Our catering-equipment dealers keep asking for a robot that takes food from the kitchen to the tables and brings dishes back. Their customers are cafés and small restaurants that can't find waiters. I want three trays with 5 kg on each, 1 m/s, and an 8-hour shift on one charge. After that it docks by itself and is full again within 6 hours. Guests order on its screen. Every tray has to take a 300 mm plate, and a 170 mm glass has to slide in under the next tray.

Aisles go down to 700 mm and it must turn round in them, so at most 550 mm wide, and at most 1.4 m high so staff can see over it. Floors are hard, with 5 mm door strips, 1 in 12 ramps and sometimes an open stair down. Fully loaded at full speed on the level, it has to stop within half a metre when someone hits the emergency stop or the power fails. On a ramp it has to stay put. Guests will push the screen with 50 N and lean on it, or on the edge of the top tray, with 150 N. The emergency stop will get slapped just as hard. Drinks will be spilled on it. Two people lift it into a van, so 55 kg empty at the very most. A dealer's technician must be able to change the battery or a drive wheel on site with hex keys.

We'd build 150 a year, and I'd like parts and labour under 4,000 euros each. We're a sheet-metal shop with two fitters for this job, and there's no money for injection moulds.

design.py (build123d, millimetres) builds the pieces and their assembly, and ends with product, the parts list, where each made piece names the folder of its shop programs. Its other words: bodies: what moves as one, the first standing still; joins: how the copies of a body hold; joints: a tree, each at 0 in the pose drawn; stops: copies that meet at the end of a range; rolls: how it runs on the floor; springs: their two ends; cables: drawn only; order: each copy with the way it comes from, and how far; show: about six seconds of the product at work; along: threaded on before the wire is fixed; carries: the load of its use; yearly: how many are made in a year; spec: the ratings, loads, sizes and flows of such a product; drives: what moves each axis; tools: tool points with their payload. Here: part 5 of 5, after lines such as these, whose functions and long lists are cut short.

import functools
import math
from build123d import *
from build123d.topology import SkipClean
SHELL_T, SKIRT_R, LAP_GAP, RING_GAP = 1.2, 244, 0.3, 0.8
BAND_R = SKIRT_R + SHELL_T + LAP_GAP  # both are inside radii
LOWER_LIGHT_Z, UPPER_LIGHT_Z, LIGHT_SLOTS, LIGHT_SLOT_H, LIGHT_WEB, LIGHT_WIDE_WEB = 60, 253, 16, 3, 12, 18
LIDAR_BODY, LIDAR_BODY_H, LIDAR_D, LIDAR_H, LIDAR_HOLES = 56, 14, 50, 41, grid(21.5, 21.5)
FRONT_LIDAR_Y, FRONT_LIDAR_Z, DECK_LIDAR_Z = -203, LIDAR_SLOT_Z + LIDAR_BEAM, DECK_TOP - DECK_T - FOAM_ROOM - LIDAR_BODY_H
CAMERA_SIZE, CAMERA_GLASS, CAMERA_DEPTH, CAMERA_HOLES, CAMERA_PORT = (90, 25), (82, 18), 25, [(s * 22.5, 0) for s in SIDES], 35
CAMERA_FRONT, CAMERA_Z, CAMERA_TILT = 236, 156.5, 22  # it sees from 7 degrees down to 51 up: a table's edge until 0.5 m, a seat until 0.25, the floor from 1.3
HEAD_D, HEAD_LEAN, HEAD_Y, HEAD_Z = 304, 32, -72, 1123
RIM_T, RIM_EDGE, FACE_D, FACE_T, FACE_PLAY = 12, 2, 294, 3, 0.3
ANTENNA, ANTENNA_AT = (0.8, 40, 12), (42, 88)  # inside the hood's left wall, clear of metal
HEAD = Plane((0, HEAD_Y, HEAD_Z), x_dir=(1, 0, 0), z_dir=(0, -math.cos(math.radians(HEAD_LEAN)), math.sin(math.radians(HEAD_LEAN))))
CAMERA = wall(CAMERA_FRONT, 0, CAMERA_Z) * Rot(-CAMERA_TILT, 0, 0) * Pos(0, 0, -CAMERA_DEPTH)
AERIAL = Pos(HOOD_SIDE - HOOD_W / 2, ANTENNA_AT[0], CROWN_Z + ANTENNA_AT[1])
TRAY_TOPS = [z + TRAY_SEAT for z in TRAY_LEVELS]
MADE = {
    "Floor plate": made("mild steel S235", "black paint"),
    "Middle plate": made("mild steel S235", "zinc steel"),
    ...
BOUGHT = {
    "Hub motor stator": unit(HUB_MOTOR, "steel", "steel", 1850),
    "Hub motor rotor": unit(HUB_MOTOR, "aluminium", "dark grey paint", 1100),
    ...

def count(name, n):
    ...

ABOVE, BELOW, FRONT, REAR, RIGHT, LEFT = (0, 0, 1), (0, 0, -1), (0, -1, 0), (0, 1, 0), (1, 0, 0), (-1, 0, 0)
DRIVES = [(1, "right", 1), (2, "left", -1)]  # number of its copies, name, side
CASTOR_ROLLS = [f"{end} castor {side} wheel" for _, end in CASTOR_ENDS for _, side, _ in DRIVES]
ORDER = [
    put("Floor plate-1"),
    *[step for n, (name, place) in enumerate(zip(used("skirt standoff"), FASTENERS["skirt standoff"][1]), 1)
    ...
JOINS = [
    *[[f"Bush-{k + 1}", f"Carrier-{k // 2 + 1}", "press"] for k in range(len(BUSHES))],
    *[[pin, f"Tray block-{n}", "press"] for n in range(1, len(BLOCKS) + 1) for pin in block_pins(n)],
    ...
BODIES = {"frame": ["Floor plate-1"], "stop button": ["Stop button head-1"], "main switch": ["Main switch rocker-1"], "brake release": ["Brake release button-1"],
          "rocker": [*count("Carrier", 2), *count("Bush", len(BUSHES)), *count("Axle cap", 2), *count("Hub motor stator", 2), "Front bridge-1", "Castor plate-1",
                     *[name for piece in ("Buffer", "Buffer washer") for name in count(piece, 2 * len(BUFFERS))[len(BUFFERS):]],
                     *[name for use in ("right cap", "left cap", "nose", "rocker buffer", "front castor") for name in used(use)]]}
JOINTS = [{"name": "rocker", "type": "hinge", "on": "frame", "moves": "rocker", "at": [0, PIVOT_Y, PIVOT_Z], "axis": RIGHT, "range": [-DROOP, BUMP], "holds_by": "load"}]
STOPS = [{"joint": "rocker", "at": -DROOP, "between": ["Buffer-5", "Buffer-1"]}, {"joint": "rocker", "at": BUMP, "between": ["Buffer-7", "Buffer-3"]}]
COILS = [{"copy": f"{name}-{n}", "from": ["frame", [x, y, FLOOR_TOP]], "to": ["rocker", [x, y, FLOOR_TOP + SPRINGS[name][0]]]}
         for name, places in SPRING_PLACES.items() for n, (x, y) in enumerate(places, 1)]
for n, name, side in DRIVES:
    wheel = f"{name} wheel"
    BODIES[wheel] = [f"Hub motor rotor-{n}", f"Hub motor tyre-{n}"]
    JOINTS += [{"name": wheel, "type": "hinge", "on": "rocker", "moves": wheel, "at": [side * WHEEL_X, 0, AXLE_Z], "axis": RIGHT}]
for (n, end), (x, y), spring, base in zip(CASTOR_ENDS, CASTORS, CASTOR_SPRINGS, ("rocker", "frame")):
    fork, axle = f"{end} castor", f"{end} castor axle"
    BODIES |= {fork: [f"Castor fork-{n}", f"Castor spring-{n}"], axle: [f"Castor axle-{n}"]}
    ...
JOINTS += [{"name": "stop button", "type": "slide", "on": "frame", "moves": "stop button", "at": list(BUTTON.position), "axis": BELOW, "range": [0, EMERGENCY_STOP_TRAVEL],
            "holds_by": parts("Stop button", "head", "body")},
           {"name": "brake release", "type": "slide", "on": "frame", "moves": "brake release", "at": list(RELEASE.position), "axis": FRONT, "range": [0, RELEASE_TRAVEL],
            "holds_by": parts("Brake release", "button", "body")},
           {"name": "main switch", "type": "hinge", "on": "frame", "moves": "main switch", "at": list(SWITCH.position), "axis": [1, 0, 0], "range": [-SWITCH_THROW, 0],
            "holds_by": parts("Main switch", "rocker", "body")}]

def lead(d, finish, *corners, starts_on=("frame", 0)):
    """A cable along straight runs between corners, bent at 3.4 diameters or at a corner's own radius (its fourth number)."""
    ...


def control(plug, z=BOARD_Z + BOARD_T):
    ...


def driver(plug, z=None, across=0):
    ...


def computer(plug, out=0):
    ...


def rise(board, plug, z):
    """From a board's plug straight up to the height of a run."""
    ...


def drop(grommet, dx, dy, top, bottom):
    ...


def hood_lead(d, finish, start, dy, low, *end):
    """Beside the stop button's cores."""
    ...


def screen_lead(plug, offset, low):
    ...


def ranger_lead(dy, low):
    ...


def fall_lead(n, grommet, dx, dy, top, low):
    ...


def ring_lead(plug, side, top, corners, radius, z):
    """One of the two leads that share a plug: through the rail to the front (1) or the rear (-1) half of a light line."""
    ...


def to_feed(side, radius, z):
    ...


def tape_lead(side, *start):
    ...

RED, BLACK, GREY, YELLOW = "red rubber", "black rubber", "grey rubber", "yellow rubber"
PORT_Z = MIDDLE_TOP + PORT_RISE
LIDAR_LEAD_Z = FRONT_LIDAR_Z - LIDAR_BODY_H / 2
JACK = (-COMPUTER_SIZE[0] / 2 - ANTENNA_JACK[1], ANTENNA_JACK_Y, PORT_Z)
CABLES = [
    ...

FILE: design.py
    hood_lead(2.8, BLACK, (JACK, (-90, *JACK[1:])), -4.4, 149, (-35, ANTENNA_AT[0] - 12, AERIAL.position.Z), tuple((AERIAL * Pos(ANTENNA[0], -12, 0)).position)),
    screen_lead("touch", -2.4, 160), screen_lead("video", 2.4, 154), ranger_lead(-4, 148),
    lead(3, GREY, *rise(control, "can", 241), driver("can", 241), driver("can")),
    lead(3, GREY, *rise(control, "computer", 216), (control("computer")[0], *computer("control")[1:]), computer("control")),
    lead(3.5, BLACK, computer("front lidar"), *drop(0, -1, 7, PORT_Z, 146), (76, -90, 146), (0, -140, LIDAR_LEAD_Z), (0, FRONT_LIDAR_Y + LIDAR_BODY / 2, LIDAR_LEAD_Z)),
    lead(3.5, BLACK, computer("camera"), *drop(0, 1, -7, PORT_Z, CAMERA_Z), (78, -110, CAMERA_Z), *[tuple((CAMERA * Pos(CAMERA_PORT, 0, -out)).position) for out in (35, 0)]),
    lead(3.5, BLACK, computer("deck lidar"), computer("deck lidar", 13), (*computer("deck lidar", 13)[:2], 260), (0, LIDAR_BODY / 2, 260)),
    fall_lead(1, 0, 8, -1, 228, 164), fall_lead(2, 1, -2, -7, 220, 164), fall_lead(3, 1, -6, 4, 216, 164), fall_lead(4, 0, 7, 6, 225, 164),
    tape_lead(-1, *rise(control, "left post", 222), (-180, 59, 222), *drop(3, 1, -7, 222, 140)),
    tape_lead(1, *rise(control, "right post", 236), (-60, 45, 236), (60, -45, 236), *drop(2, 2, -7, 236, 140)),
    ring_lead("lower ring", -1, 228, [to_feed(-1, 213, 228), to_feed(-1, 213, LOWER_LIGHT_Z)], SKIRT_R, LOWER_LIGHT_Z),
    ring_lead("lower ring", 1, 232, [*drop(3, 6, -1, 232, 100), to_feed(1, 213, 100), to_feed(1, 213, LOWER_LIGHT_Z)], SKIRT_R, LOWER_LIGHT_Z),
    ring_lead("upper ring", -1, UPPER_LIGHT_Z, [to_feed(-1, 200, UPPER_LIGHT_Z)], BAND_R, UPPER_LIGHT_Z),
    ring_lead("upper ring", 1, UPPER_LIGHT_Z, [to_feed(1, 160, UPPER_LIGHT_Z)], BAND_R, UPPER_LIGHT_Z),
]

TRAYS = count("Tray plate", 3)
RUN = 700
HAND = 150  # newtons: a guest who leans on it

product = {
    "name": "Three-tray restaurant service robot",
    "yearly": 150,
    "pieces": {**{name: {"folder": name.lower().replace(" ", "_"), **entry} for name, entry in MADE.items()}, **BOUGHT},
    "bodies": BODIES,
    "joins": JOINS,
    "joints": JOINTS,
    "stops": STOPS,
    "springs": COILS,
    "drives": [{"joint": f"{name} wheel", "by": [f"Hub motor stator-{n}", f"Hub motor rotor-{n}"], "rated": 10, "peak": 13, "speed": 695, "brake": True} for n, name, _ in DRIVES],
    "rolls": {"along": [0, -1, 0], "wheels": [[f"{name} wheel", f"Hub motor tyre-{n}"] for n, name, _ in DRIVES] + [[joint, f"Castor wheel-{k + 1}"] for k, joint in enumerate(CASTOR_ROLLS)]},
    "tools": [{"on": tray, "at": [0, 0, z], "payload_kg": 5} for tray, z in zip(TRAYS, TRAY_TOPS)],
    "carries": [{"on": [tray], "newtons": 49} for tray in TRAYS],
    "cables": CABLES,
    "order": ORDER,
    "show": [{"light": True, "seconds": 0.5},
             {"move": {"roll": RUN}, "seconds": 2.5},
             {"light": True, "seconds": 0.5},
             {"move": {"roll": RUN - 150, "front swivel": 180, "rear swivel": 180}, "seconds": 1},
             {"move": {"roll": 0}, "seconds": 2}],
    "spec": {"size": [500, 500, 1252], "grams": 43000, "volts": 25.2, "run_hours": 8,
             "loads": [{"on": "Head rim-1", "newtons": HAND, "way": BELOW, "at": list(HEAD.from_local_coords((0, HEAD_D / 2, -RIM_T / 2)))},
                       {"on": TRAYS[2], "newtons": HAND, "way": BELOW, "at": [0, -180, TRAY_TOPS[2]]},
                       {"joint": "stop button", "newtons": HAND}]},
}
